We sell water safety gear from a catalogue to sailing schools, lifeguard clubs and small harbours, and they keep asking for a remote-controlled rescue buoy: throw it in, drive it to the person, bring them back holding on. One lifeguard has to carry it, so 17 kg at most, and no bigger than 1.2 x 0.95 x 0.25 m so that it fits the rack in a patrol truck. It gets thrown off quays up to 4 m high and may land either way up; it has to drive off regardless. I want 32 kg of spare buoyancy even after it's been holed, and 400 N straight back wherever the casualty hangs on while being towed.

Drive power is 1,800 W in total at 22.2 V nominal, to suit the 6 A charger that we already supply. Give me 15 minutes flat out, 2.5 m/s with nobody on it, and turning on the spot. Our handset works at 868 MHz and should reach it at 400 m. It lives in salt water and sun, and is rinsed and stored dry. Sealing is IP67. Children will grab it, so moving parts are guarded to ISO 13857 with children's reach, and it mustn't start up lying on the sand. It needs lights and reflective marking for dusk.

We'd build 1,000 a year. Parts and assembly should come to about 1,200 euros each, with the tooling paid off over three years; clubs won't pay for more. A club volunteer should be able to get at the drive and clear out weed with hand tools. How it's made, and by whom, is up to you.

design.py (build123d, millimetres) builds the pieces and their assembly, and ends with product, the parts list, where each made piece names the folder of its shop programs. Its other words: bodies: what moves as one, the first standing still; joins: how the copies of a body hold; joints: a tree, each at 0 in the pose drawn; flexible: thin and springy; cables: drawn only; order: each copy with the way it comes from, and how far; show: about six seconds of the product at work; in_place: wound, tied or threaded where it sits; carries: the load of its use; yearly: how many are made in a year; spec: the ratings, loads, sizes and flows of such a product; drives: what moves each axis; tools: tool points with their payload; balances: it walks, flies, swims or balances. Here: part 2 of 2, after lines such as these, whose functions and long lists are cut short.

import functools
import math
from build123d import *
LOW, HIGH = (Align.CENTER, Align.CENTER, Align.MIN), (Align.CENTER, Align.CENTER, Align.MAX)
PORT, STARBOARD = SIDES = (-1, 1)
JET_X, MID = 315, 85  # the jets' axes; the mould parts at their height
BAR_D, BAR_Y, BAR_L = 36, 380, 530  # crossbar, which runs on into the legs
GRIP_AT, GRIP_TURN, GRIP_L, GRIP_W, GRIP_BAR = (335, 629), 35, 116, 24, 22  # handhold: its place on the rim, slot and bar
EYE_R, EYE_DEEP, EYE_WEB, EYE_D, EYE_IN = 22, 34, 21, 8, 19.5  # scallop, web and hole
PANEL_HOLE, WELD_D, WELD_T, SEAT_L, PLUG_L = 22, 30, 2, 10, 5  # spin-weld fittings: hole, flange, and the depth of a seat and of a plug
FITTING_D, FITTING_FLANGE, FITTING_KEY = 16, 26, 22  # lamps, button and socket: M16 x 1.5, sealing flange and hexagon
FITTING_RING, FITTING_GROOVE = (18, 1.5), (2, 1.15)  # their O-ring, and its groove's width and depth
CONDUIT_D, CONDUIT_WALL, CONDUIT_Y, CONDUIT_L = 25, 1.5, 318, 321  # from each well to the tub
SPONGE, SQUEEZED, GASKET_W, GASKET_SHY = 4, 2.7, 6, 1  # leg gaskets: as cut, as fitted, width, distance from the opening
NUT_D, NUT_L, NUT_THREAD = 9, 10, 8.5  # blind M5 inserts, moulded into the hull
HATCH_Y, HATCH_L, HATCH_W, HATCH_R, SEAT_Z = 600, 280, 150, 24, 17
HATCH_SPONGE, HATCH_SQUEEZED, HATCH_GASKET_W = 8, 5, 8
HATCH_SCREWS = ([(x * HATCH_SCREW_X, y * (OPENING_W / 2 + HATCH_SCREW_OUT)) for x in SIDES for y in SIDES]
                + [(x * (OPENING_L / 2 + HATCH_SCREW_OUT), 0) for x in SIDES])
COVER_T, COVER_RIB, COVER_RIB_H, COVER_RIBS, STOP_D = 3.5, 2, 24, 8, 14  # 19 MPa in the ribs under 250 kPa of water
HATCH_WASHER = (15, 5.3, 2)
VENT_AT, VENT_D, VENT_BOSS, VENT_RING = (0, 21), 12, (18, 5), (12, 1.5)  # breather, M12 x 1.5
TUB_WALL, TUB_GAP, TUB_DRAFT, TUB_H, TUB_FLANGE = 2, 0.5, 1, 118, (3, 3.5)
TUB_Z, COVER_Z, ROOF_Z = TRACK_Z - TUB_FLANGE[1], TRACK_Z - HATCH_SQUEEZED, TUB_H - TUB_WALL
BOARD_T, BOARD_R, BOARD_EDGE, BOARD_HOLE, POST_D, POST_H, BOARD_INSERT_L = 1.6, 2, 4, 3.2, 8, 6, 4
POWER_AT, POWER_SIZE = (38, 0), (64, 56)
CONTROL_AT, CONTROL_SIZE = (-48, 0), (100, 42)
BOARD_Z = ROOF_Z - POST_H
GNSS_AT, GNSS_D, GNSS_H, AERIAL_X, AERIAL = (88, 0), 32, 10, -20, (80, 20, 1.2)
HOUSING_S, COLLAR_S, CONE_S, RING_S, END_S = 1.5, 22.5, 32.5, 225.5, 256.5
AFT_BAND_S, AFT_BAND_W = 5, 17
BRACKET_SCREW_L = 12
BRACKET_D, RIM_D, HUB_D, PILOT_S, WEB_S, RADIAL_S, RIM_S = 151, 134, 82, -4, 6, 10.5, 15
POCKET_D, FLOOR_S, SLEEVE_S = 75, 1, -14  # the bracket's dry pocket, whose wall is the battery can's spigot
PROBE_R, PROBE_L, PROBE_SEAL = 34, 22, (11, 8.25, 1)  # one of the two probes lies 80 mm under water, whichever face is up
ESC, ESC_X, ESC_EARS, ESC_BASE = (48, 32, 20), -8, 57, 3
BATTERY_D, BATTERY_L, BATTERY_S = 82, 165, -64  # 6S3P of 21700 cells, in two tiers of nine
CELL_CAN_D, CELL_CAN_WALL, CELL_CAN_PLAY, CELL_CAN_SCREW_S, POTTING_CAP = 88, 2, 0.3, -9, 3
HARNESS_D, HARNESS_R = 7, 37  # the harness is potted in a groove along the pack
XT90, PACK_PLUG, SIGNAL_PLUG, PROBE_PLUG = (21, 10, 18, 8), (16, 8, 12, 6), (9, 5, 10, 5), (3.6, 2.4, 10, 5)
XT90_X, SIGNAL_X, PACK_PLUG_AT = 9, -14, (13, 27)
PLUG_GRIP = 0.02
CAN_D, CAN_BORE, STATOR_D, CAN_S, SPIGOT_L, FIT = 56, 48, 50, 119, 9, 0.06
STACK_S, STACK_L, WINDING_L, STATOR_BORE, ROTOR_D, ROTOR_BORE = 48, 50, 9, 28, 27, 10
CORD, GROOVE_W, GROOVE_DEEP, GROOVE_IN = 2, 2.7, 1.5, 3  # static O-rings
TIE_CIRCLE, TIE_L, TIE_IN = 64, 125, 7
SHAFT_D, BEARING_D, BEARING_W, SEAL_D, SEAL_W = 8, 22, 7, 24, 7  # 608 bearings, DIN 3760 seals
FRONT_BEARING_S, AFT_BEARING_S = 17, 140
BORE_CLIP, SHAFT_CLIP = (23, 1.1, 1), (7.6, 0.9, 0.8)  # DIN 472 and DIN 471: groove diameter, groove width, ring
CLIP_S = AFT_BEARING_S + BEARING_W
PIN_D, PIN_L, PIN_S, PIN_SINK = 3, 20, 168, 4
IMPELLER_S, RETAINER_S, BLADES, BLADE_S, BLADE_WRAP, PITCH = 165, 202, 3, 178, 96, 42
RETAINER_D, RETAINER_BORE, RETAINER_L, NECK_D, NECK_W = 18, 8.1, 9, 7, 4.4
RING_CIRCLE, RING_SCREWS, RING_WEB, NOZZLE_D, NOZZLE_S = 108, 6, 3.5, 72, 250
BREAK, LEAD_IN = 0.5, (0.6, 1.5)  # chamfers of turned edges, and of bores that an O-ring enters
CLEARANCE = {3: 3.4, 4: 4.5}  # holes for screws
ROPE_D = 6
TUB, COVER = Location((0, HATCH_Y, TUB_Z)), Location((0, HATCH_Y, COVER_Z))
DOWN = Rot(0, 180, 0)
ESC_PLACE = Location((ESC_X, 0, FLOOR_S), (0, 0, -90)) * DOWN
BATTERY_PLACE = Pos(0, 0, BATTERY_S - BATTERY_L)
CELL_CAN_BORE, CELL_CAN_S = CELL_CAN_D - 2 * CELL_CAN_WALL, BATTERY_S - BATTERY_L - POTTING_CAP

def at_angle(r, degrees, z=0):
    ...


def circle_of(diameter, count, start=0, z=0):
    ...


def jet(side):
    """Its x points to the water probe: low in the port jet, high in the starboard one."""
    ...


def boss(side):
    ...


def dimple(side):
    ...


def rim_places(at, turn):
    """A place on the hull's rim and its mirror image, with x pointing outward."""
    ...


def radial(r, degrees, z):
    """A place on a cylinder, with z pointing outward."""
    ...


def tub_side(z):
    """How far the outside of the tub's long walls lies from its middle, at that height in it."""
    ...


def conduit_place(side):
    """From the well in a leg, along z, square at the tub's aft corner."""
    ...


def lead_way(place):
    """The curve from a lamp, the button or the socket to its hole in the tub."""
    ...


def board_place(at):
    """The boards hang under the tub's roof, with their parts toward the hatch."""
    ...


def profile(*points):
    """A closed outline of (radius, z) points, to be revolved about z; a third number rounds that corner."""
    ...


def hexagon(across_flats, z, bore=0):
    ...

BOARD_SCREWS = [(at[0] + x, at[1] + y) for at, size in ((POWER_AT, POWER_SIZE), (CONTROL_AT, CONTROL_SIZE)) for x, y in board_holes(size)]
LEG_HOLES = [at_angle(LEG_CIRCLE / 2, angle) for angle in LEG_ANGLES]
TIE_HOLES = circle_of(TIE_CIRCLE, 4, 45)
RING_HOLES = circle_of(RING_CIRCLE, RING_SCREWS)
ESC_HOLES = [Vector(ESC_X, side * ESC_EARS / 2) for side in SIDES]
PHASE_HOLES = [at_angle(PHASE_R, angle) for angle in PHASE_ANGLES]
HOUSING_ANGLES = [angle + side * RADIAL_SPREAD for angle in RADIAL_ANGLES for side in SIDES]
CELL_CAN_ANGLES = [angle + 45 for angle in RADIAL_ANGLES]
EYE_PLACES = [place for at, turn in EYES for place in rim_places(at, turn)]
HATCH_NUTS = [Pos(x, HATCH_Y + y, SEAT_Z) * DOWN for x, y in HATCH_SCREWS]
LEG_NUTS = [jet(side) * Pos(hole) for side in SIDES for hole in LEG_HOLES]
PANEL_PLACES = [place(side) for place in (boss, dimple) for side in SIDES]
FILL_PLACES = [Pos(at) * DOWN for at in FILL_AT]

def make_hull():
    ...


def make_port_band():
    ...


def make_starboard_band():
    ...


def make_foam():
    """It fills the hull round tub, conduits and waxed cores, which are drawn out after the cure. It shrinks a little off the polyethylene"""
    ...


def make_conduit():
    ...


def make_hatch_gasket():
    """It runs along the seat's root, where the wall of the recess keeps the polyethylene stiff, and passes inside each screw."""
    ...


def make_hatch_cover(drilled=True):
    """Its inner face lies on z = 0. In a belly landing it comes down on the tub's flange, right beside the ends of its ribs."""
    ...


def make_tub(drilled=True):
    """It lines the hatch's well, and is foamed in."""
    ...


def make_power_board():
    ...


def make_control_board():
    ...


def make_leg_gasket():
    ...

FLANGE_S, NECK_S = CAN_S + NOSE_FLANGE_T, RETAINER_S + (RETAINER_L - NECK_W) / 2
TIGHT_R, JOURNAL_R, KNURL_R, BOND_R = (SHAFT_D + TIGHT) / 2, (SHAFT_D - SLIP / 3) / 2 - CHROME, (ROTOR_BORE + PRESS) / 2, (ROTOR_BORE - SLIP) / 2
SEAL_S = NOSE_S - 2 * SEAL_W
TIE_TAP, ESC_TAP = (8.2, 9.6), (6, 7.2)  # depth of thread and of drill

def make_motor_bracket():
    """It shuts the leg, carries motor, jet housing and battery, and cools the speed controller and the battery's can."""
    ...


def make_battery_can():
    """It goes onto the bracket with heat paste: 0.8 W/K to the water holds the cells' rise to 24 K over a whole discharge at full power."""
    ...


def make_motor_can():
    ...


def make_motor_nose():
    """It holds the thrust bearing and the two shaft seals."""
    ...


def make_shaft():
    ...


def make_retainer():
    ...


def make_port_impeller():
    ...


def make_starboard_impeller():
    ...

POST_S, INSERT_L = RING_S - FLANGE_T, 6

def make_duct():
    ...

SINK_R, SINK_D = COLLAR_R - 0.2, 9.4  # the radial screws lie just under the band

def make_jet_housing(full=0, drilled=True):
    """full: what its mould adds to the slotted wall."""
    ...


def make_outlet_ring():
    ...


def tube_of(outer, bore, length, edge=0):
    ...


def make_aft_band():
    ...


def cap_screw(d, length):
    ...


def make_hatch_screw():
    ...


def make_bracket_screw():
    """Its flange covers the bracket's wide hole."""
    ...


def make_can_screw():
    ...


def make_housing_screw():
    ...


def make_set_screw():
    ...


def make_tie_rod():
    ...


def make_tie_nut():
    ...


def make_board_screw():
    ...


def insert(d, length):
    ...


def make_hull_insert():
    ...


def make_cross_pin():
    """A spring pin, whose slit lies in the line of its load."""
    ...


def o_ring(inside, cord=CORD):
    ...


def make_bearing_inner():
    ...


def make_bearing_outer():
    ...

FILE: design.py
def make_shaft_seal():
    """Its open side, with the spring, faces the water at +z."""
    r, room = JOURNAL_R, SEAL_D / 2 - JOURNAL_R
    case = [(0.93, 0), (1, 0.1), (1, 0.9), (0.93, 1), (0.76, 1), (0.72, 0.95), (0.72, 0.28)]
    lip = [(0.3, 0.28), (0.25, 0.42), (0.3, 0.56), (0.4, 0.66), (0.3, 0.76), (0.36, 0.88), (0.23, 0.95), (0, 0.72), (0.2, 0.28), (0.22, 0)]
    with BuildPart() as seal:
        revolve(profile(*[(r + a * room, b * SEAL_W) for a, b in case + lip]), Axis.Z)
    return seal.part


def make_bore_circlip():
    r = BORE_CLIP[0] / 2
    with BuildPart() as clip:
        with BuildSketch():
            Circle(r)
            with Locations((0, -0.5)):
                Circle(r - 2, mode=Mode.SUBTRACT)
            with Locations((-4.5, 3.2 - r), (4.5, 3.2 - r)):
                Circle(2)
                Circle(1, mode=Mode.SUBTRACT)
            Rectangle(5, r + 1, align=(Align.CENTER, Align.MAX), mode=Mode.SUBTRACT)
        extrude(amount=BORE_CLIP[2])
    return clip.part


def make_shaft_circlip():
    r = SHAFT_CLIP[0] / 2
    with BuildPart() as clip:
        with BuildSketch():
            with Locations((0, 0.3)):
                Circle(r + 1.2)
            with Locations((-2, -r - 0.7), (2, -r - 0.7)):
                Circle(1.25)
                Circle(0.6, mode=Mode.SUBTRACT)
            Circle(r, mode=Mode.SUBTRACT)
            Rectangle(1.8, 2 * r, align=(Align.CENTER, Align.MAX), mode=Mode.SUBTRACT)
        extrude(amount=SHAFT_CLIP[2])
    return clip.part


def make_stator():
    """The lamination stack with its potted end windings."""
    with BuildPart() as stator:
        with Locations((0, 0, -WINDING_L)):
            Cylinder(CAN_BORE / 2 - 1, STACK_L + 2 * WINDING_L, align=LOW)
        fillet(stator.edges().filter_by(GeomType.CIRCLE), 3)
        Cylinder((STATOR_D - FIT) / 2, STACK_L, align=LOW)
        chamfer(stator.edges().filter_by(GeomType.CIRCLE).group_by(SortBy.RADIUS)[-1], 0.4)
        Hole(STATOR_BORE / 2)
    return stator.part


def make_rotor():
    return tube_of(ROTOR_D, ROTOR_BORE, STACK_L, 0.3)


def plug_outline(size, z, more=0):
    """Two chamfered corners key a plug."""
    with BuildSketch(Plane.XY.offset(z), mode=Mode.PRIVATE) as outline:
        Rectangle(size[0] + 2 * more, size[1] + 2 * more)
        chamfer(outline.vertices().group_by(Axis.X)[-1], 0.3 * size[1])
    return outline.sketch


def keyed_plug(size):
    """The mouth of its socket lies on z = 0."""
    with BuildPart() as plug:
        extrude(plug_outline(size, -size[3], PLUG_GRIP), size[2])
    return plug.part


def make_speed_controller():
    """Potted on an aluminium base with two ears; the battery and the throttle lead plug into its top."""
    with BuildPart() as esc:
        with BuildSketch():
            RectangleRounded(*ESC[:2], 3)
            SlotCenterToCenter(ESC_EARS, 9)
            with GridLocations(ESC_EARS, 1, 2, 1):
                Circle(CLEARANCE[3] / 2, mode=Mode.SUBTRACT)
        extrude(amount=ESC_BASE)
        with BuildSketch():
            RectangleRounded(*ESC[:2], 3)
        extrude(amount=ESC[2])
        for size, x in ((XT90, XT90_X), (SIGNAL_PLUG, SIGNAL_X)):
            extrude(Pos(x, 0) * plug_outline(size, ESC[2]), -size[3], mode=Mode.SUBTRACT)
    return esc.part


def make_water_probe():
    """Its tail is a two-pole socket, for the centre electrode and the body."""
    with BuildPart() as probe:
        revolve(profile((0, -PROBE_L), (3, -PROBE_L), (3, 0), (5.75, 0), (5.75, 1), (2, 1), (2, 11), (1.4, 12), (0, 12)), Axis.Z)
        extrude(hexagon(9, 1), 4)
        extrude(DOWN * plug_outline(PROBE_PLUG, PROBE_L), -PROBE_PLUG[3], mode=Mode.SUBTRACT)
    return probe.part


def make_probe_seal_lip():
    r, ring, t = 3.35, PROBE_SEAL[1] / 2, PROBE_SEAL[2]
    with BuildPart() as lip:
        revolve(profile((r, 0.3), (r + 0.2, -0.15), (r + 0.4, -0.15), (ring, 0), (ring, t), (r + 0.4, t + 0.15), (r + 0.2, t + 0.15), (r, t - 0.3)), Axis.Z)
    return lip.part


def battery_body():
    with BuildPart(mode=Mode.PRIVATE) as body:
        with BuildSketch():
            Circle(BATTERY_D / 2)
            with Locations((HARNESS_R + HARNESS_D / 2, 0)):  # the valley between two cells
                SlotCenterToCenter(HARNESS_D, HARNESS_D + 1, mode=Mode.SUBTRACT)
        extrude(amount=BATTERY_L)
    return body.part


def make_battery():
    """Its aft face, at +z, has the XT90 lead and the socket for charging, switching and the logic's supply."""
    with BuildPart() as pack:
        add(battery_body())
        extrude(Pos(PACK_PLUG_AT) * plug_outline(PACK_PLUG, BATTERY_L), -PACK_PLUG[3], mode=Mode.SUBTRACT)
    return pack.part


def make_potting():
    """It beds pack and harness in the can, whatever the pack's scatter in size, and seals the can's forward end."""
    with BuildPart() as resin:
        with Locations((0, 0, BATTERY_L)):
            Cylinder(CELL_CAN_BORE / 2, BATTERY_L + POTTING_CAP, align=HIGH)
            with Locations((HARNESS_R, 0)):
                Hole(HARNESS_D / 2)
        add(battery_body(), mode=Mode.SUBTRACT)
    return resin.part


def make_gnss_receiver():
    with BuildPart() as puck:
        Cylinder(GNSS_D / 2, GNSS_H, align=LOW)
        fillet(puck.edges().sort_by(Axis.Z)[-1], 3)
    return puck.part


def make_radio_aerial():
    with BuildPart() as aerial:
        Box(*AERIAL, align=LOW)
        Box(10, 8, 5, align=LOW)  # the feed, in the middle of the dipole
    return aerial.part


def make_breather():
    """Its head bears on z = 0, with the O-ring in a groove under it."""
    r, (width, deep), ring = VENT_D / 2, FITTING_GROOVE, VENT_RING[0] / 2
    head = [(r, deep), (ring + width, deep), (ring + width, 0), (9.5, 0), (9.5, 2), (7.5, 2), (7.5, 5.5), (7, 6), (0, 6)]
    with BuildPart() as vent:
        revolve(profile((r - 2.5, -9), (r - 0.8, -9), (r, -8.2), *head, (0, 2), (r - 2.5, 2)), Axis.Z)
        extrude(hexagon(16, 2), 3)
    return vent.part


def make_fitting_seat():
    """Spun into its hole until the flange melts into the skin, parting line and all; the O-ring's groove is in its face."""
    r, (width, deep), groove = FITTING_D / 2, FITTING_GROOVE, FITTING_RING[0] / 2
    with BuildPart() as seat:
        revolve(profile((r, -SEAT_L), (PANEL_HOLE / 2 - BREAK, -SEAT_L), (PANEL_HOLE / 2, BREAK - SEAT_L), (PANEL_HOLE / 2, 0), (WELD_D / 2, 0),
                        (WELD_D / 2, WELD_T), (groove + width, WELD_T), (groove + width, WELD_T - deep), (groove, WELD_T - deep), (groove, WELD_T),
                        (r, WELD_T)), Axis.Z)
    return seat.part


def make_fill_plug():
    with BuildPart() as plug:
        revolve(profile((0, -PLUG_L), (PANEL_HOLE / 2 - BREAK, -PLUG_L), (PANEL_HOLE / 2, BREAK - PLUG_L), (PANEL_HOLE / 2, 0), (WELD_D / 2, 0),
                        (WELD_D / 2, WELD_T, 1), (0, WELD_T)), Axis.Z)
    return plug.part


FITTING_L, FITTING_H, BUTTON_TRAVEL = 11, 3.5, 2.5


def fitting_body(tail):
    """What lamps, button and socket share: a stud that is screwed in from outside, with the lead potted in its tail, and a flange with a hexagon."""
    r = FITTING_D / 2
    with BuildPart(mode=Mode.PRIVATE) as body:
        revolve(profile((0, -tail), (r - 1.5, -tail), (r - 1.5, -FITTING_L), (r, -FITTING_L), (r, 0), (FITTING_FLANGE / 2, 0), (FITTING_FLANGE / 2, 1), (0, 1)),
                Axis.Z)
        extrude(hexagon(FITTING_KEY, 1), FITTING_H - 1)
    return body.part


def make_lamp():
    with BuildPart() as lamp:
        add(fitting_body(18))
        with Locations((0, 0, 1)):
            Cylinder(9, FITTING_H, align=LOW, mode=Mode.SUBTRACT)
    return lamp.part


def make_lamp_lens():
    with BuildPart() as lens:
        with Locations((0, 0, 1)):
            Cylinder(9, FITTING_H, align=LOW)
        fillet(lens.edges().sort_by(Axis.Z)[-1], 1)
    return lens.part


def make_switch():
    with BuildPart() as body:
        add(fitting_body(24))
        with Locations((0, 0, FITTING_H)):
            Hole(6.1, BUTTON_TRAVEL + 2.6)
    return body.part


def make_switch_button():
    with BuildPart() as button:
        with Locations((0, 0, FITTING_H - 2.5)):
            Cylinder(6, 2.8, align=LOW)
        fillet(button.edges().sort_by(Axis.Z)[-1], 0.25)
    return button.part


CAP_FROM, CAP_TO, CAP_WING = FITTING_H + 0.5, FITTING_H + 4.5, (20, 4, 6)


def make_charging_socket():
    with BuildPart() as socket:
        add(fitting_body(18))
        Cylinder(FITTING_D / 2, CAP_TO, align=LOW)
        with Locations((0, 0, CAP_TO)):
            Hole(5.5, 11)
        with Locations((-2.5, 0, CAP_TO - 11), (2.5, 0, CAP_TO - 11)):
            Cylinder(0.75, 8, align=HIGH, mode=Mode.SUBTRACT)
    return socket.part


def make_socket_cap():
    """Its wing stands just out of the recess, with room for a finger on each side."""
    r, top = CAP_WING[0] / 2, CAP_TO + 1.5
    with BuildPart() as cap:
        revolve(profile((0, CAP_TO), (FITTING_D / 2, CAP_TO), (FITTING_D / 2, CAP_FROM), (r, CAP_FROM), (r, top, 1), (0, top)), Axis.Z)
        with BuildSketch(Plane.XY.offset(top)):
            SlotOverall(CAP_WING[0] - 3, CAP_WING[1])
        extrude(amount=CAP_WING[2])
        fillet(cap.faces().sort_by(Axis.Z)[-1].edges(), 1)
    return cap.part


def make_knot():
    """Two turns of rope round a standing part that runs along z."""
    with BuildPart() as knot:
        for side in SIDES:
            with Locations(Location((0, 0, side * 0.55 * ROPE_D), (side * 14, 0, 0))):
                Torus(0.9 * ROPE_D, ROPE_D / 2)
        with Locations(Rot(90, 0, 35)):
            Torus(0.95 * ROPE_D, 0.48 * ROPE_D)
    return knot.part


# Rope net: knots on the bow as tied by hand, and the strands between them
KNOTS = [(-365, 588, 111), (-194, 581, 187.5), (-39, 599, 184), (136, 584, 186), (342, 590, 115),
         (-112, 688, 200), (60, 680, 210), (218, 663, 166), (151, 715, 171), (177, 746, 146), (-13, 761, 177)]
PORT_END, CROSS_1, CROSS_2, CROSS_3, STARBOARD_END, CREST_1, CREST_2, CREST_3, HITCH_1, HITCH_2, NOSE_KNOT = KNOTS
EYE_KNOTS = [(place * Pos(-6, 0, EYE_WEB / 2 + 9.5)).position for place in EYE_PLACES]


def eye_tie(place):
    h = EYE_WEB / 2 + ROPE_D / 2 + 0.5
    turn = [(-9, h + 4), (-17, h - 2), (-EYE_IN, 4), (-EYE_IN, -4), (-16, 2 - h), (-8, -h), (1, 3 - h), (4, 0), (2, h - 4), (-4, h + 4)]
    return [(place * Pos(x, 0, z)).position for x, z in turn]


def grip_tie(side):
    place = rim_places(GRIP_AT, GRIP_TURN)[SIDES.index(side)]
    turn = [(-38, 34), (-30, 12), (-27, -20), (-15, -36), (0, -25), (6, -5), (3, 14), (-9, 28), (-22, 32), (-36, 41)]
    return [(place * Pos(x, side * (30 + k), z)).position for k, (x, z) in enumerate(turn)]


ROPES = [
    [EYE_KNOTS[3], (-392, 500, 114), (-386, 524, 113), (-375, 561, 111), PORT_END, (-346, 599, 122), (-304, 595, 143), (-248, 580, 170), CROSS_1,
     (-117, 592, 181), CROSS_2, (48, 593, 178), CROSS_3, (195, 575, 181), (258, 576, 166), (308, 585, 138), STARBOARD_END,
     (361, 565, 119), (380, 526, 119), (391, 500, 114), EYE_KNOTS[4]],
    [grip_tie(PORT)[-1], (-266, 631, 146), (-226, 607, 173), CROSS_1],
    [CROSS_1, (-174, 614, 187), (-143, 630, 192), (-122, 655, 196), CREST_1],
    [CREST_1, (-87, 656, 199), (-59, 631, 190), CROSS_2],
    [CROSS_2, (-4, 617, 184), (27, 633, 190), (48, 657, 200), CREST_2],
    [CREST_2, (62, 652, 198), (72, 632, 191), (104, 612, 185), CROSS_3],
    [CROSS_3, (173, 616, 187), (198, 642, 179), CREST_3],
    [CREST_3, (254, 669, 143), (285, 664, 127), (320, 636, 118), STARBOARD_END],
    [CREST_3, (248, 660, 150), grip_tie(STARBOARD)[-1]],
    [EYE_KNOTS[1], (-178, 756, 128), (-168, 743, 146), (-142, 720, 166), CREST_1, (-66, 725, 190), NOSE_KNOT],
    [NOSE_KNOT, (21, 716, 204), CREST_2, (105, 698, 192), HITCH_1],
    [HITCH_1, (163, 696, 171), (188, 679, 168), CREST_3],
    [HITCH_1, (165, 732, 159), HITCH_2, (184, 761, 127), EYE_KNOTS[2]],
    [NOSE_KNOT, (-5, 788, 153), (-1, 809, 129), EYE_KNOTS[0]],
    [PORT_END, (-373, 582, 114), (-381, 576, 116)],
    [NOSE_KNOT, (-17, 767, 183), (-21, 772, 189)],
    [HITCH_2, (196, 752, 145), (211, 753, 147)],
    *map(eye_tie, EYE_PLACES),
    *map(grip_tie, SIDES),
]

# Where the plugs sit on the boards, in each board's own frame
POWER_PLUGS = {"starboard pack": (-12, -20), "port pack": (12, -20), "charger": (-14, 20), "logic": (7, 21), "button": (18, 21)}
CONTROL_PLUGS = {"supply": (-14, -15), "starboard lamp": (-37, 14), "starboard jet": (-45, -4), "port lamp": (37, 14), "port jet": (45, -4), "gnss": (-20, 15),
                 "aerial": (22, 14)}
SIDE_NAMES = {PORT: "port", STARBOARD: "starboard"}


def run(d, finish, *points):
    """A cable or rope on the hull, on a fair curve through the points."""
    points = [Vector(p) for p in points]
    legs = [(b - a).normalized() for a, b in zip(points, points[1:])]
    ways = [legs[0], *((a + b).normalized() for a, b in zip(legs, legs[1:])), legs[-1]]
    return {"d": d, "finish": finish, "through": [["hull", [round(v, 2) for v in p], [round(v, 3) for v in way]] for p, way in zip(points, ways)]}


def within(place, *points):
    return [(place * Pos(*p)).position for p in points]


def curve(before, start, end, after, reach):
    """Points of a fair curve that goes on from the line before-start, and runs into the line end-after."""
    path = Edge.make_bezier(start, start + (start - before).normalized() * reach, end - (after - end).normalized() * reach, end)
    return [before, *(path @ (k / 8) for k in range(9)), after]


def plug(at, spot, height):
    """Up into a plug on a board."""
    return within(board_place(at), (*spot, BOARD_T + height + 2), (*spot, BOARD_T + height))


def harness(side):
    """From the battery can through well and conduit into the tub, where it parts into the pack's four cores and the jet's three."""
    name, conduit = SIDE_NAMES[side], conduit_place(side)
    mouth, *in_can = within(jet(side), *[(HARNESS_R, 0, s) for s in (BATTERY_S, CELL_CAN_S + 10, CELL_CAN_S)])
    fork = within(conduit, (0, 0, CONDUIT_L - 5), (0, 0, CONDUIT_L + 5))
    in_well = curve(*in_can, *within(conduit, (0, 0, 5), (0, 0, 15)), 38)
    return [run(HARNESS_D, "black rubber", mouth, *in_well, *fork),
            run(4, "black rubber", *curve(*fork, *plug(POWER_AT, POWER_PLUGS[f"{name} pack"], 15), 36)),
            run(2.5, "grey rubber", *curve(*fork, *plug(CONTROL_AT, CONTROL_PLUGS[f"{name} jet"], 9), 30))]


def plug_top(place, size):
    """Down into a keyed plug."""
    return within(place, (0, 0, size[2] - size[3] + 1), (0, 0, size[2] - size[3]))


def battery_lead(side, shift, colour):
    """A core of 6 mm2, with a loop of slack that lets the plug go in before the can is pushed home."""
    bend, top = 15, FLOOR_S - ESC[2] - XT90[2] + XT90[3]
    r = bend + 5.5 * (1 + shift)
    x, y, level = ESC_X + bend, XT90_X - 5.5 - bend, top - bend
    quarter = circle_of(2 * bend, 32)[:8]
    up = [(x - p.X, y + r, top - p.Y) for p in quarter]
    loop = [(x + p.Y, y + p.X, level + (BATTERY_S + bend - level) * k / 16) for k, p in enumerate(circle_of(2 * r, 32)[:17])]
    down = [(x - p.X, y - r, BATTERY_S + p.Y) for p in quarter[::-1]]
    return run(4.5, f"{colour} rubber", *within(jet(side), *up, *loop, *down))


def can_leads(side):
    """Three phases of 4 mm2, potted into the bracket's holes on their way to the windings; the pack's two cores; the harness's three branches."""
    cables, place = [battery_lead(side, 1, "red"), battery_lead(side, -1, "black")], jet(side)
    for (x, y, _), colour in zip(PHASE_HOLES, ("blue", "yellow", "green")):
        bend = [(ESC_X + ESC[1] / 2 - 2, y, FLOOR_S - 15), (x - 5, y, FLOOR_S - 11)]
        straight = [(x, y, s) for s in (FLOOR_S - 2, FLOOR_S + 2, RIM_S + SPIGOT_L, STACK_S - WINDING_L)]
        cables.append(run(3.7, f"{colour} rubber", *within(place, *bend, *straight)))
    fork = within(place, (HARNESS_R, 0, BATTERY_S - 1), (HARNESS_R, 0, BATTERY_S))
    cables.append(run(3, "black rubber", *curve(*fork, *plug_top(place * PACK_SOCKET, PACK_PLUG), 23)))
    for socket, size, middle, heading, reach in ((SIGNAL_SOCKET, SIGNAL_PLUG, (24, -23, -38), (-9, -4, -2), 21),
                                                 (PROBE_SOCKET, PROBE_PLUG, (-23, -16, -49), (-1, 2, 2), 27)):
        before, at, after = within(place, *(Vector(middle) + Vector(heading) * k for k in (-1, 0, 1)))
        cables.append(run(2, "grey rubber", *curve(*fork, at, after, reach)[:-2], *curve(before, at, *plug_top(place * socket, size), reach)[1:]))
    return cables


def fitting_lead(place, tail, at, spot, height):
    """From a lamp, the button or the socket through its way in the foam to its plug."""
    path = lead_way(place)
    in_foam = [*within(place, (0, 0, WELD_T - tail)), *(path @ (k / 6) for k in range(2, 6))]
    return run(4, "black rubber", *in_foam, *curve(path @ 0.97, path @ 1, *plug(at, spot, height), 30)[1:])


def tub_lead(d, colour, place, spot, height, reach):
    """From the satellite receiver, the aerial or the power board to the control board."""
    return run(d, f"{colour} rubber", *curve(*within(place, (0, 0, 0), (0, 0, 1)), *plug(CONTROL_AT, spot, height), reach))


def on_jets(part, *places):
    return [jet(side) * place * part for side in SIDES for place in places or [Location()]]


def at_station(*stations):
    return [Pos(0, 0, s) for s in stations]


def at_holes(holes, s):
    return [Pos(hole.X, hole.Y, s) for hole in holes]


ON_SEAT, IN_GROOVE = Pos(0, 0, WELD_T), Pos(0, 0, WELD_T - FITTING_GROOVE[1] / 2)
VENT_PLACE = COVER * Pos(*VENT_AT, -COVER_T) * DOWN
GNSS_PLACE = TUB * Pos(*GNSS_AT, ROOF_Z) * DOWN
AERIAL_PLACE = TUB * Location((AERIAL_X, tub_side(MID - TUB_Z) - TUB_WALL, MID - TUB_Z), (90 + TUB_DRAFT, 0, 0)) * Rot(0, 0, 90)  # upright, on the forward wall
XT90_SOCKET, SIGNAL_SOCKET = (ESC_PLACE * Pos(x, 0, ESC[2]) for x in (XT90_X, SIGNAL_X))
PACK_SOCKET, PROBE_SOCKET = Pos(*PACK_PLUG_AT, BATTERY_S), Pos(PROBE_R, 0, RIM_S + PROBE_SEAL[2] - PROBE_L) * DOWN

# Sponge and rubber are drawn as cut: a leg gasket stands on the face that it sticks to, the hatch gasket in the middle of its gap.
if __name__ == "__main__":
    hull_insert, conduit, knot, seat, fill_plug = make_hull_insert(), make_conduit(), make_knot(), make_fitting_seat(), make_fill_plug()
    lamp, lens, fitting_ring = make_lamp(), make_lamp_lens(), o_ring(*FITTING_RING)
    hatch_screw, hatch_washer, board_insert, board_screw = make_hatch_screw(), tube_of(*HATCH_WASHER), insert(3, BOARD_INSERT_L), make_board_screw()
    assembly = Compound(children=[
        Location() * make_hull(),  # Hull-1
        *[place * hull_insert for place in LEG_NUTS + HATCH_NUTS],  # Hull insert
        Location() * make_foam(),  # Buoyancy foam-1
        *[place * fill_plug for place in FILL_PLACES],  # Fill plug
        *[conduit_place(side) * conduit for side in SIDES],  # Conduit
        Location() * make_port_band(),  # Port band-1
        Location() * make_starboard_band(),  # Starboard band-1
        *[Location(tuple(at), (0, 90, 0)) * knot for at in KNOTS + EYE_KNOTS],  # Rope knot
        *[place * seat for place in PANEL_PLACES],  # Fitting seat
        *[place * IN_GROOVE * fitting_ring for place in PANEL_PLACES],  # Fitting O-ring
        *[boss(side) * ON_SEAT * lamp for side in SIDES],  # Lamp
        *[boss(side) * ON_SEAT * lens for side in SIDES],  # Lamp lens
        dimple(PORT) * ON_SEAT * make_charging_socket(),  # Charging socket-1
        dimple(PORT) * ON_SEAT * make_socket_cap(),  # Socket cap-1
        dimple(STARBOARD) * ON_SEAT * make_switch(),  # Power switch-1
        dimple(STARBOARD) * ON_SEAT * make_switch_button(),  # Power button-1
        TUB * make_tub(),  # Tub-1
        COVER * Pos(0, 0, (HATCH_SQUEEZED - HATCH_SPONGE) / 2) * make_hatch_gasket(),  # Hatch gasket-1
        COVER * make_hatch_cover(),  # Hatch cover-1
        *[COVER * Pos(x, y, -COVER_T) * DOWN * hatch_washer for x, y in HATCH_SCREWS],  # Hatch washer
        *[COVER * Pos(x, y, -COVER_T - HATCH_WASHER[2]) * DOWN * hatch_screw for x, y in HATCH_SCREWS],  # Hatch screw
        VENT_PLACE * make_breather(),  # Breather-1
        VENT_PLACE * Pos(0, 0, FITTING_GROOVE[1] / 2) * o_ring(*VENT_RING),  # Breather O-ring-1
        GNSS_PLACE * make_gnss_receiver(),  # Satellite receiver-1
        AERIAL_PLACE * make_radio_aerial(),  # Radio aerial-1
        *[TUB * Pos(x, y, BOARD_Z) * DOWN * board_insert for x, y in BOARD_SCREWS],  # Board insert
        board_place(POWER_AT) * make_power_board(),  # Power board-1
        board_place(CONTROL_AT) * make_control_board(),  # Control board-1
        *[TUB * Pos(x, y, BOARD_Z - BOARD_T) * DOWN * board_screw for x, y in BOARD_SCREWS],  # Board screw
        *on_jets(make_leg_gasket(), *at_station(SQUEEZED - SPONGE)),  # Leg gasket
        *on_jets(make_motor_bracket()),  # Motor bracket
        *on_jets(make_bracket_screw(), *at_holes(LEG_HOLES, WEB_S)),  # Bracket screw
        *on_jets(make_speed_controller(), ESC_PLACE),  # Speed controller
        *on_jets(cap_screw(3, 8), *[place * DOWN for place in at_holes(ESC_HOLES, FLOOR_S - ESC_BASE)]),  # Controller screw
        *on_jets(make_battery_can()),  # Battery can
        *on_jets(make_can_screw(), *[radial(CELL_CAN_D / 2, angle, CELL_CAN_SCREW_S) for angle in CELL_CAN_ANGLES]),  # Can screw
        *on_jets(make_battery(), BATTERY_PLACE),  # Battery
        *on_jets(make_potting(), BATTERY_PLACE),  # Potting
        *on_jets(keyed_plug(XT90), XT90_SOCKET),  # Battery plug
        *on_jets(keyed_plug(PACK_PLUG), PACK_SOCKET),  # Harness plug
        *on_jets(keyed_plug(SIGNAL_PLUG), SIGNAL_SOCKET),  # Throttle plug
        *on_jets(keyed_plug(PROBE_PLUG), PROBE_SOCKET),  # Probe plug
        *on_jets(tube_of(*PROBE_SEAL), Pos(PROBE_R, 0, RIM_S)),  # Probe seal ring
        *on_jets(make_probe_seal_lip(), Pos(PROBE_R, 0, RIM_S)),  # Probe seal lip
        *on_jets(make_water_probe(), Pos(PROBE_R, 0, RIM_S + PROBE_SEAL[2])),  # Water probe
        *on_jets(o_ring(CAN_BORE - 2 * GROOVE_DEEP), *at_station(RIM_S + GROOVE_IN + GROOVE_W / 2)),  # Front O-ring
        *on_jets(o_ring(STATOR_D - 2 * GROOVE_DEEP), *at_station(CAN_S - GROOVE_IN - GROOVE_W / 2)),  # Aft O-ring
        *on_jets(make_motor_can()),  # Motor can
        *on_jets(make_stator(), *at_station(STACK_S)),  # Stator
        *on_jets(make_rotor(), *at_station(STACK_S)),  # Rotor
        *on_jets(make_shaft()),  # Shaft
        *on_jets(make_bearing_inner(), *at_station(FRONT_BEARING_S, AFT_BEARING_S)),  # Bearing inner ring
        *on_jets(make_bearing_outer(), *at_station(FRONT_BEARING_S, AFT_BEARING_S)),  # Bearing outer ring
        *on_jets(make_bore_circlip(), *at_station(CLIP_S)),  # Bore circlip
        *on_jets(make_shaft_circlip(), *at_station(CLIP_S)),  # Shaft circlip
        *on_jets(make_shaft_seal(), *at_station(SEAL_S, SEAL_S + SEAL_W)),  # Shaft seal
        *on_jets(make_motor_nose()),  # Motor nose
        *on_jets(make_tie_rod(), *at_holes(TIE_HOLES, RIM_S - TIE_IN + TIE_L)),  # Tie rod
        *on_jets(make_tie_nut(), *at_holes(TIE_HOLES, FLANGE_S)),  # Tie nut
        *on_jets(make_cross_pin(), radial(PIN_L / 2, 0, PIN_S)),  # Cross pin
        jet(PORT) * make_port_impeller(),  # Port impeller-1
        jet(STARBOARD) * make_starboard_impeller(),  # Starboard impeller-1
        *on_jets(make_retainer(), *at_station(RETAINER_S)),  # Retainer
        *on_jets(make_set_screw(), *[radial(NECK_D / 2 + 5, angle, RETAINER_S + RETAINER_L / 2) for angle in (0, 180)]),  # Set screw
        *on_jets(make_jet_housing()),  # Jet housing
        *on_jets(make_housing_screw(), *[radial(SINK_R, angle, RADIAL_S) for angle in HOUSING_ANGLES]),  # Housing screw
        *on_jets(make_duct()),  # Duct
        *on_jets(insert(3, INSERT_L), *at_holes(RING_HOLES, POST_S)),  # Duct insert
        *on_jets(make_outlet_ring()),  # Outlet ring
        *on_jets(cap_screw(3, 12), *at_holes(RING_HOLES, RING_S + RING_WEB)),  # Ring screw
        *on_jets(make_aft_band(), *at_station(AFT_BAND_S)),  # Aft band
    ])


def numbered(name, first, count=1):
    return [f"{name}-{first + k}" for k in range(count)]


def of_jet(side, name, count=1):
    """The copies of a piece that belong to one jet."""
    return numbered(name, 1 + SIDES.index(side) * count, count)


def of_side(side, name):
    return f"{SIDE_NAMES[side].capitalize()} {name}-1"


def way(place, *local):
    """A direction given in a place's own frame."""
    return [round(v, 4) for v in (place * Pos(*local)).position - place.position]


def put(copies, direction, travel):
    return {"put": copies, "from": direction, "travel": travel}


def thread(male, d, pitch, start, end):
    return [{"male": male, "d": d, "pitch": pitch, "from": [0, 0, start], "to": [0, 0, end]}]


def rotor_copies(side):
    single = [of_jet(side, name)[0] for name in ("Shaft", "Rotor", "Shaft circlip", "Cross pin", "Retainer")]
    return [*single, of_side(side, "impeller"), *of_jet(side, "Bearing inner ring", 2), *of_jet(side, "Set screw", 2)]

PLUGS = [("Harness", "Battery"), ("Battery", "Speed controller"), ("Throttle", "Speed controller"), ("Probe", "Water probe")]


def jet_joins(side):
    one = lambda name: of_jet(side, name)[0]
    return [
        [one("Stator"), one("Motor can"), "glue"], [one("Cross pin"), one("Shaft"), "press"],
        [one("Rotor"), one("Shaft"), "press"],  # onto the knurl, and also bonded along the rest of its bore
        *[[ring, one("Shaft"), "press"] for ring in of_jet(side, "Bearing inner ring", 2)],
        *[[seal, one("Motor nose"), "press"] for seal in of_jet(side, "Shaft seal", 2)],  # to its shoulder, with grease between the two
        [one("Bore circlip"), one("Motor nose"), "snap"], [one("Shaft circlip"), one("Shaft"), "snap"],
        *[[copy, one("Duct"), "press"] for copy in of_jet(side, "Duct insert", RING_SCREWS)],  # knurled, and melted in
        *[[one(f"{name} plug"), one(unit), "press"] for name, unit in PLUGS],
        [one("Potting"), one("Battery can"), "glue"], [one("Potting"), one("Battery"), "glue"],
        [one("Leg gasket"), one("Motor bracket"), "glue"],  # self-adhesive
        [one("Aft band"), one("Jet housing"), "glue"],  # self-adhesive; it covers the housing screws, and is renewed when the pump is opened
        [of_side(side, "band"), "Hull-1", "glue"],  # self-adhesive, on the flame-treated hull
        [one("Conduit"), "Buoyancy foam-1", "glue"],  # the well's core holds it while the foam rises and bonds to it
    ]


AFT, FORWARD, UP, BELOW = [0, -1, 0], [0, 1, 0], [0, 0, 1], [0, 0, -1]


def jet_steps(side):
    """Motor with battery, and the pump casing, are built aside, and go onto the leg from aft; a draw cord takes the harness through its conduit."""
    own, name, place = functools.partial(of_jet, side), SIDE_NAMES[side], jet(side)
    front, aft = zip(own("Bearing inner ring", 2), own("Bearing outer ring", 2))
    return [
        {"group": f"{name} nose", "steps": [
            {"put": own("Motor nose")}, put(list(aft), AFT, 30), put(own("Bore circlip"), AFT, 25), put(own("Aft O-ring"), FORWARD, 12)]},
        {"group": f"{name} rotor", "steps": [
            {"put": own("Shaft")}, put(own("Rotor"), AFT, 170), put(list(front), FORWARD, 12), put([f"@{name} nose"], AFT, 110),
            put(own("Shaft circlip"), AFT, 70),
            *[put([seal], AFT, 70) for seal in own("Shaft seal", 2)]]},  # over a thin fitting sleeve, which covers neck and cross hole
        {"group": f"{name} battery", "steps": [
            {"put": own("Battery can")}, put(own("Battery"), FORWARD, BATTERY_L + 10), {"put": own("Potting"), "in_place": "poured"},
            put(own("Harness plug"), AFT, 75)]},
        {"group": f"{name} motor", "steps": [
            {"put": own("Motor bracket")}, put(own("Leg gasket"), FORWARD, 12), put(own("Front O-ring"), AFT, 12),
            put(own("Probe seal ring") + own("Probe seal lip"), AFT, 12), put(own("Water probe"), AFT, 32), put(own("Motor can"), AFT, 15),
            put(own("Stator"), AFT, 90),
            put(own("Tie rod", 4), AFT, 125), put([f"@{name} rotor"], AFT, 130), put(own("Tie nut", 4), AFT, 95),
            put(own("Speed controller"), FORWARD, 15), put(own("Controller screw", 2), FORWARD, 30),
            put(own("Battery plug") + own("Throttle plug") + own("Probe plug"), FORWARD, 25), put([f"@{name} battery"], FORWARD, 35),
            *[put([screw], way(place, *at_angle(1, angle)), 45) for screw, angle in zip(own("Can screw", len(CELL_CAN_ANGLES)), CELL_CAN_ANGLES)],
            put(own("Cross pin"), way(place, 1, 0, 0), 45), put([of_side(side, "impeller")], AFT, 55),
            put(own("Retainer"), AFT, 15),
            *[put([screw], way(place, x, 0, 0), 45) for screw, x in zip(own("Set screw", 2), (1, -1))]]},
        put([f"@{name} motor"], AFT, 10 - CELL_CAN_S), put(own("Bracket screw", len(LEG_HOLES)), AFT, 230),
        {"group": f"{name} duct", "steps": [{"put": own("Duct")}, put(own("Duct insert", RING_SCREWS), AFT, 30)]},
        {"group": f"{name} casing", "steps": [
            {"put": own("Jet housing")}, put([f"@{name} duct"], FORWARD, 250), put(own("Outlet ring"), AFT, 25), put(own("Ring screw", RING_SCREWS), AFT, 45)]},
        put([f"@{name} casing"], AFT, 220),
        *[put([screw], way(place, *at_angle(1, angle)), 15) for screw, angle in zip(own("Housing screw", len(HOUSING_ANGLES)), HOUSING_ANGLES)],
        {"put": own("Aft band") + [of_side(side, "band")], "in_place": "wound"},
    ]


def conduit_step(side):
    """It goes in through the leg, and is swung toward the tub by a hand in the hatch."""
    pivot, (x, y, _) = (conduit_place(side) * Pos(0, 0, CONDUIT_L / 4)).position, way(conduit_place(side), 0, 0, 1)
    return {"put": of_jet(side, "Conduit"), "turn": {"at": [round(v, 2) for v in pivot], "axis": UP, "angle": round(math.degrees(math.atan2(x, y)), 2)},
            "path": [[0, -100, 0], [round(side * JET_X - pivot.X, 2), 0, 0], [0, -HATCH_Y, 0]]}


def from_outside(*copies):
    """Steps for the places of the lamps, the socket and the button, in that order; the last two are reached under the crossbar."""
    return [{"put": copy, "path": [way(place, 0, 0, 42), [0, 0, up]]} for copy, place, up in zip(copies, PANEL_PLACES, (150, 150, -150, -150))]


ORANGE, STAINLESS = "#ff4f1e plastic", {"material": "stainless steel 316", "finish": "stainless steel"}
ANODISED = {"material": "aluminium 6061-T6", "finish": "#f0451a anodised"}  # dyed, as the motor shows through the intakes
MOTOR = "frameless brushless inrunner motor 50 x 50, 280 KV, 22.2 V 900 W, potted stator"
BEARING = "BEARING 608"  # the stainless, sealed kind
LAMP = "LED marine bolt lamp 24 V 3 W, with thermal cut-back that holds it to 45 C out of water, IP68, M16 x 1.5, hexagon flange, potted lead"
BONDED_SEAL = "bonded seal M6, 6.7 x 11 x 1, stainless, nitrile, 400 bar"
NITRILE, NYLON = {"material": "rubber NBR", "finish": "black rubber"}, {"material": "PA6", "finish": "white plastic"}
SWITCH = "push button M16 x 1.5, latching, flush, 3 A, IP68, hexagon flange, potted lead"
SOCKET = "charging socket M16 x 1.5, 2 pins, 30 V 10 A, IP68, hexagon flange, potted lead, with winged screw cap"
FITTING_THREAD = thread(True, FITTING_D, 1.5, 0, -FITTING_L)
REFLECTIVE = {"material": "PET", "finish": "#e9e4ec plastic", "flexible": True}
RATED_NM, PEAK_NM, RPM, VOLTS, JET_WATTS = 1.25, 2.5, 5500, 22.2, 900

product = {
    "name": "Remote-controlled water rescue buoy",
    "yearly": 1000,
    "pieces": {
        "Hull": {"folder": "hull", "material": "HDPE", "finish": ORANGE},
        "Conduit": {"folder": "conduit", "material": "PVC", "finish": "grey plastic"},
        "Hatch cover": {"folder": "hatch_cover", "material": "ASA", "finish": "#e8431a plastic"},
        # Self-adhesive closed-cell EPDM sponge, 35 kPa at a quarter's squeeze
        "Hatch gasket": {"folder": "hatch_gasket", "material": "foam", "finish": "black foam"},
        "Leg gasket": {"folder": "leg_gasket", "material": "foam", "finish": "black foam"},  # the same sponge
        "Tub": {"folder": "tub", "material": "ABS V0", "finish": "light grey plastic"},
        "Battery can": {"folder": "battery_can", "material": "aluminium 6063-T6", "finish": "aluminium"},
        "Power board": {"folder": "power_board", "material": "FR4", "finish": "green"},
        "Control board": {"folder": "control_board", "material": "FR4", "finish": "green"},
        "Motor bracket": {"folder": "motor_bracket", **ANODISED,
                          "threads": [{"male": False, "d": 4, "pitch": 0.7, "from": [hole.X, hole.Y, RIM_S], "to": [hole.X, hole.Y, RIM_S - TIE_TAP[0]]}
                                      for hole in TIE_HOLES]},
        "Motor can": {"folder": "motor_can", **ANODISED},
        "Motor nose": {"folder": "motor_nose", **ANODISED},
        "Shaft": {"folder": "shaft", **STAINLESS},
        "Retainer": {"folder": "retainer", **STAINLESS},
        "Port impeller": {"folder": "port_impeller", "material": "PA6-GF30", "finish": "black plastic"},
        "Starboard impeller": {"folder": "starboard_impeller", "material": "PA6-GF30", "finish": "black plastic"},
        "Duct": {"folder": "duct", "material": "PA6-GF30", "finish": "black plastic"},
        "Jet housing": {"folder": "jet_housing", "material": "ASA", "finish": ORANGE},
        "Outlet ring": {"folder": "outlet_ring", "material": "PA6-GF30", "finish": "black plastic"},
        "Buoyancy foam": {"bought": "two-part polyurethane pouring resin, foams to 32 g/l, closed cells", "material": "polyurethane resin",
                          "finish": "#e8dca8 plastic", "grams": 1400},  # 44 litres, which float the rated load with the hull holed; drawn as cured
        "Potting": {"bought": "two-part polyurethane potting resin, heat-conducting, 1 W/mK, 1.5 g/ml, V0", "material": "polyurethane resin",
                    "finish": "black plastic", "grams": 93},
        "Fill plug": {"bought": f"spin-weld plug for a {PANEL_HOLE} mm hole, polyethylene", "material": "HDPE", "finish": ORANGE, "grams": 3.1},
        "Fitting seat": {"bought": f"spin-weld boss M16 x 1.5 for a {PANEL_HOLE} mm hole, polyethylene, with O-ring groove", "material": "HDPE",
                         "finish": ORANGE, "grams": 2.5, "threads": thread(False, FITTING_D, 1.5, WELD_T, -SEAT_L)},
        "Port band": {"bought": "self-adhesive retroreflective tape, 30 mm wide", "grams": 9, **REFLECTIVE},
        "Starboard band": {"bought": "self-adhesive retroreflective tape, 30 mm wide", "grams": 9, **REFLECTIVE},
        "Aft band": {"bought": "self-adhesive retroreflective tape, 17 mm wide", "grams": 5, **REFLECTIVE},
        "Rope knot": {"bought": "braided polyester rope 6 mm, knot", "material": "fabric", "finish": "white fabric", "grams": 3},
        "Hull insert": {"bought": f"blind knurled insert for rotational moulding, M5, {NUT_D} x {NUT_L}, A4", "grams": 3.7,
                        "threads": thread(False, 5, 0.8, 0, -NUT_THREAD), **STAINLESS},
        "Fitting O-ring": {"bought": "ORING 18x1.5", **NITRILE},
        "Breather O-ring": {"bought": "ORING 12x1.5", **NITRILE},
        "Breather": {"bought": "screw-in breather M12 x 1.5, ePTFE membrane, IP68, with overpressure relief at 10 kPa", "material": "PA6",
                     "finish": "black plastic", "grams": 2.2, "threads": thread(True, VENT_D, 1.5, 0, -9)},
        "Hatch washer": {"bought": "heavy washer DIN 7349 for M5, 15 x 2, A4", "grams": 2.4, **STAINLESS},
        "Lamp": {"bought": LAMP, "grams": 24, "threads": FITTING_THREAD, **STAINLESS},
        "Lamp lens": {"bought": LAMP, "material": "PC", "finish": "clear", "grams": 1},
        "Charging socket": {"bought": SOCKET, "material": "PA6", "finish": ORANGE, "grams": 9,
                            "threads": FITTING_THREAD + thread(True, FITTING_D, 1, FITTING_H, CAP_TO)},
        "Socket cap": {"bought": SOCKET, "material": "PA6", "finish": ORANGE, "grams": 2, "threads": thread(False, FITTING_D, 1, CAP_FROM, CAP_TO)},
        "Power switch": {"bought": SWITCH, "grams": 22, "threads": FITTING_THREAD, **STAINLESS},
        "Power button": {"bought": SWITCH, "grams": 2.3, **STAINLESS},
        "Satellite receiver": {"bought": "GNSS receiver module with omnidirectional chip aerial and compass, 5 V 0.3 W, self-adhesive", "material": "ABS",
                               "finish": "black plastic", "grams": 12},
        "Radio aerial": {"bought": "self-adhesive 868 MHz dipole aerial with coaxial lead", "material": "PET", "finish": "black plastic", "grams": 5},
        "Battery": {"bought": "high-rate lithium-ion battery pack 6S3P, 22.2 V 13.5 Ah 300 Wh, with protection board, soft-starting high-side switch, "
                              "thermistor, 80 A fuse and XT90 lead, and a 6 A charging inlet fused at 10 A", "material": "PVC", "finish": "blue plastic",
                    "grams": 1400},
        "Speed controller": {"bought": "reversible sensorless brushless speed controller 6S 26 V 80 A, with current limit and stall cut-out, potted, "
                                       "aluminium base", "material": "aluminium 6061-T6", "finish": "black paint", "grams": 85},
        "Battery plug": {"bought": "keyed plug XT90, 2 poles, 45 A for good, 90 A peak", "material": "PA6", "finish": "yellow plastic", "grams": 8},
        "Harness plug": {"bought": "keyed latching plug, 4 poles, 10 A", "grams": 2, **NYLON},
        "Throttle plug": {"bought": "keyed latching plug, 2 poles, 3 A", "grams": 0.5, **NYLON},
        "Probe plug": {"bought": "keyed latching micro plug, 2 poles, 1 A", "grams": 0.1, **NYLON},
        "Water probe": {"bought": "water sensor probe M6, 316 body with an insulated centre electrode", "grams": 7,
                        "threads": thread(True, 6, 1, 0, -PROBE_L), **STAINLESS},
        "Probe seal ring": {"bought": BONDED_SEAL, "grams": 0.32, **STAINLESS},
        "Probe seal lip": {"bought": BONDED_SEAL, "grams": 0.02, **NITRILE},
        "Cross pin": {"bought": f"slotted spring pin ISO 8752 {PIN_D} x {PIN_L}, heavy duty, stainless", "material": "stainless spring steel 301",
                      "finish": "stainless steel", "grams": 0.66, "flexible": True},
        "Stator": {"bought": MOTOR, "material": "laminated silicon steel and potted copper", "finish": "copper", "grams": 480},
        "Rotor": {"bought": MOTOR, "material": "steel with neodymium magnets", "finish": "nickel", "grams": 185},
        "Bearing inner ring": {"bought": BEARING, "material": "stainless steel 420", "finish": "stainless steel"},
        "Bearing outer ring": {"bought": BEARING, "material": "stainless steel 420", "finish": "stainless steel"},
        "Bore circlip": {"bought": "bore circlip DIN 472 22 x 1, groove 23 x 1.1", "material": "stainless spring steel 301", "finish": "stainless steel",
                         "grams": 1, "flexible": True},
        "Shaft circlip": {"bought": "shaft circlip DIN 471 8 x 0.8, groove 7.6 x 0.9", "material": "stainless spring steel 301", "finish": "stainless steel",
                          "grams": 0.24, "flexible": True},
        "Shaft seal": {"bought": "rotary shaft seal 8 x 24 x 7, type AS with dust lip, FKM, stainless spring", "material": "rubber FKM",
                       "finish": "black rubber", "grams": 5},
        "Front O-ring": {"bought": "ORING 45x2", **NITRILE},
        "Aft O-ring": {"bought": "ORING 47x2", **NITRILE},
        "Board insert": {"bought": f"INSERT M3x{BOARD_INSERT_L}"},
        # Dry screws have a nylon locking patch, since liquid lockers crack ASA and ABS. Tie rods, probes and housing screws are set in the bracket's
        # threads with a sealing barrier compound, which keeps salt water from between stainless steel and aluminium.
        "Bracket screw": {"bought": f"flanged button head socket screw ISO 7380-2, M5 x {BRACKET_SCREW_L}, A4, with locking patch", "grams": 3,
                          "threads": thread(True, 5, 0.8, 0, -BRACKET_SCREW_L), **STAINLESS},
        **{name: {"bought": size, **STAINLESS} for name, size in {
            "Hatch screw": "ISO7380 M5x16", "Can screw": "ISO7380 M3x6", "Board screw": "ISO7045 M3x6",
            "Controller screw": "ISO4762 M3x8", "Duct insert": f"INSERT M3x{INSERT_L}",
            "Tie rod": f"ROD M4x{TIE_L}", "Tie nut": "ISO10511 M4", "Set screw": "ISO4026 M4x5",
            "Housing screw": "ISO10642 M4x10", "Ring screw": "ISO4762 M3x12"}.items()},
    },
    "bodies": {"hull": ["Hull-1"], **{f"{SIDE_NAMES[side]} rotor": rotor_copies(side) for side in SIDES}, "button": ["Power button-1"]},
    "joins": [
        *jet_joins(PORT), *jet_joins(STARBOARD),
        *[[nut, "Hull-1", "press"] for nut in numbered("Hull insert", 1, len(LEG_NUTS + HATCH_NUTS))],  # the hull is moulded round their knurls
        *[[copy, "Tub-1", "press"] for copy in numbered("Board insert", 1, len(BOARD_SCREWS))],  # knurled, and melted in
        *[[copy, "Hull-1", "weld"] for copy in numbered("Fitting seat", 1, len(PANEL_PLACES)) + numbered("Fill plug", 1, len(FILL_PLACES))],  # spin-welded
        ["Tub-1", "Buoyancy foam-1", "glue"],  # a plate on the hatch's inserts holds it while the foam rises and bonds to it
        ["Satellite receiver-1", "Tub-1", "glue"], ["Radio aerial-1", "Tub-1", "glue"], ["Hatch gasket-1", "Hatch cover-1", "glue"],  # self-adhesive
    ],
    "joints": [
        *[{"name": f"{SIDE_NAMES[side]} impeller", "type": "hinge", "on": "hull", "moves": f"{SIDE_NAMES[side]} rotor",
           "at": list((jet(side) * Pos(0, 0, AFT_BEARING_S)).position),
           "axis": [0, side, 0]} for side in SIDES],  # a positive turn drives the craft ahead
        {"name": "power button", "type": "slide", "on": "hull", "moves": "button", "at": list(dimple(STARBOARD).position),
         "axis": way(dimple(STARBOARD), 0, 0, -1), "range": [0, BUTTON_TRAVEL]},
    ],
    "drives": [{"joint": f"{SIDE_NAMES[side]} impeller", "by": of_jet(side, "Stator") + of_jet(side, "Rotor"), "rated": RATED_NM, "peak": PEAK_NM,
                "speed": RPM * 6, "brake": False} for side in SIDES],
    "tools": [{"on": "Hull-1", "at": [0, BAR_Y, MID], "payload_kg": 32}],
    "balances": True,
    "carries": [{"on": ["Hull-1"], "newtons": 320}],
    # Rails: each pack feeds only its own jet with 22.2 V, 41 A at the rated torque and at most 45 A, the speed controller's limit, which still gives the peak torque at low speed:
    # through the pack's switch and 80 A fuse, a 6 mm2 pair and an XT90 plug (45 A for good, 90 A peak). Three phases go on to the motor.
    # Each harness has seven cores. Four join the pack to the power board: charging (fused in the pack at 10 A) and ground, both of 0.75 mm2;
    # switched 22.2 V (fused in the pack at 2 A) and switch input.
    # Three join the jet to the control board: throttle, ground and water probe. Either probe arms both jets; the control board cuts them as soon as both are dry.
    # The power button is the stop: it lets go of both switch inputs, and the packs cut their jets and the logic.
    # Power board: the socket charges each pack through a diode and a 10 A fuse, with 3 A each, or all of the charger's 6 A into the emptier one;
    # either pack feeds the logic lead through a diode and a 2 A fuse.
    # Control board: 5 V 0.5 A for the satellite receiver; 3.3 V for microcontroller, radio and inertial sensor; a MOSFET for the two lamps (0.27 A).
    # Every lead comes finished: a harness's plugs (19 across at most) pass its conduit's bore of 22, and a fitting's plug (13) its seat's of 14.4.
    "cables": [
        *[cable for side in SIDES for cable in (*harness(side), *can_leads(side))],
        *[fitting_lead(boss(side), 18, CONTROL_AT, CONTROL_PLUGS[f"{SIDE_NAMES[side]} lamp"], 9) for side in SIDES],
        fitting_lead(dimple(PORT), 18, POWER_AT, POWER_PLUGS["charger"], 15), fitting_lead(dimple(STARBOARD), 24, POWER_AT, POWER_PLUGS["button"], 9),
        tub_lead(3.5, "black", GNSS_PLACE * Pos(0, 0, GNSS_H), CONTROL_PLUGS["gnss"], 9, 58),
        tub_lead(1.2, "black", AERIAL_PLACE * Pos(0, 0, 5), CONTROL_PLUGS["aerial"], 2.5, 26),
        tub_lead(3, "red", board_place(POWER_AT) * Pos(*POWER_PLUGS["logic"], BOARD_T + 9), CONTROL_PLUGS["supply"], 9, 22),
        *[run(ROPE_D, "white fabric", *points) for points in ROPES],
    ],
    "order": [
        {"put": ["Hull-1"]},
        # The inserts are in the hull when it leaves its mould
        put(numbered("Hull insert", 1, len(LEG_NUTS)), AFT, 25), put(numbered("Hull insert", 1 + len(LEG_NUTS), len(HATCH_NUTS)), BELOW, 45),
        *from_outside(*[[copy] for copy in numbered("Fitting seat", 1, len(PANEL_PLACES))]), *map(conduit_step, SIDES),
        {"group": "tub", "steps": [{"put": ["Tub-1"]}, put(numbered("Board insert", 1, len(BOARD_SCREWS)), BELOW, TUB_H)]},
        put(["@tub"], BELOW, TUB_H + 20),
        # The hull is foamed hatch face up, clamped in a jig, with cores in the legs, the seats and the tub.
        {"put": ["Buoyancy foam-1"], "in_place": "poured"}, put(numbered("Fill plug", 1, len(FILL_PLACES)), BELOW, 30),
        *from_outside(*[[copy] for copy in numbered("Fitting O-ring", 1, len(PANEL_PLACES))]),
        *from_outside(["Lamp-1", "Lamp lens-1"], ["Lamp-2", "Lamp lens-2"], ["Charging socket-1", "Socket cap-1"], ["Power switch-1", "Power button-1"]),
        *jet_steps(PORT), *jet_steps(STARBOARD),
        put(["Power board-1", "Control board-1", "Satellite receiver-1"], BELOW, TUB_H + 20),
        put(numbered("Board screw", 1, len(BOARD_SCREWS)), BELOW, TUB_H + 20),
        {"put": ["Radio aerial-1"], "path": [[0, -10, 0], [0, 0, -TUB_H - 20]]},
        {"group": "cover", "steps": [
            {"put": ["Hatch cover-1"]}, put(["Hatch gasket-1"], UP, 28), put(["Breather O-ring-1"], BELOW, 10), put(["Breather-1"], BELOW, 15)]},
        put(["@cover"], BELOW, 43), *[put(numbered(f"Hatch {name}", 1, len(HATCH_SCREWS)), BELOW, 40) for name in ("washer", "screw")],
        {"put": numbered("Rope knot", 1, len(KNOTS + EYE_KNOTS)), "in_place": "tied"},
    ],
    "show": [
        {"move": {"power button": BUTTON_TRAVEL}, "seconds": 0.4}, {"light": True, "seconds": 0.4},
        {"move": {"port impeller": 1440, "starboard impeller": 1440}, "seconds": 2, "steady": True},
        {"move": {"port impeller": 2160, "starboard impeller": 720}, "seconds": 1.4, "steady": True},
        {"move": {"port impeller": 3240, "starboard impeller": 1800}, "seconds": 2, "steady": True},
    ],
    "spec": {
        "size": [1085, 824, 218], "grams": 13000,
        "volts": VOLTS, "watts": 2 * JET_WATTS, "ip": 67,
        "loads": [{"on": "Hull-1", "newtons": 400, "way": AFT, "at": [0, BAR_Y, MID]},
                  *[{"joint": f"{SIDE_NAMES[side]} impeller", "newton_metres": PEAK_NM} for side in SIDES]],
    },
}
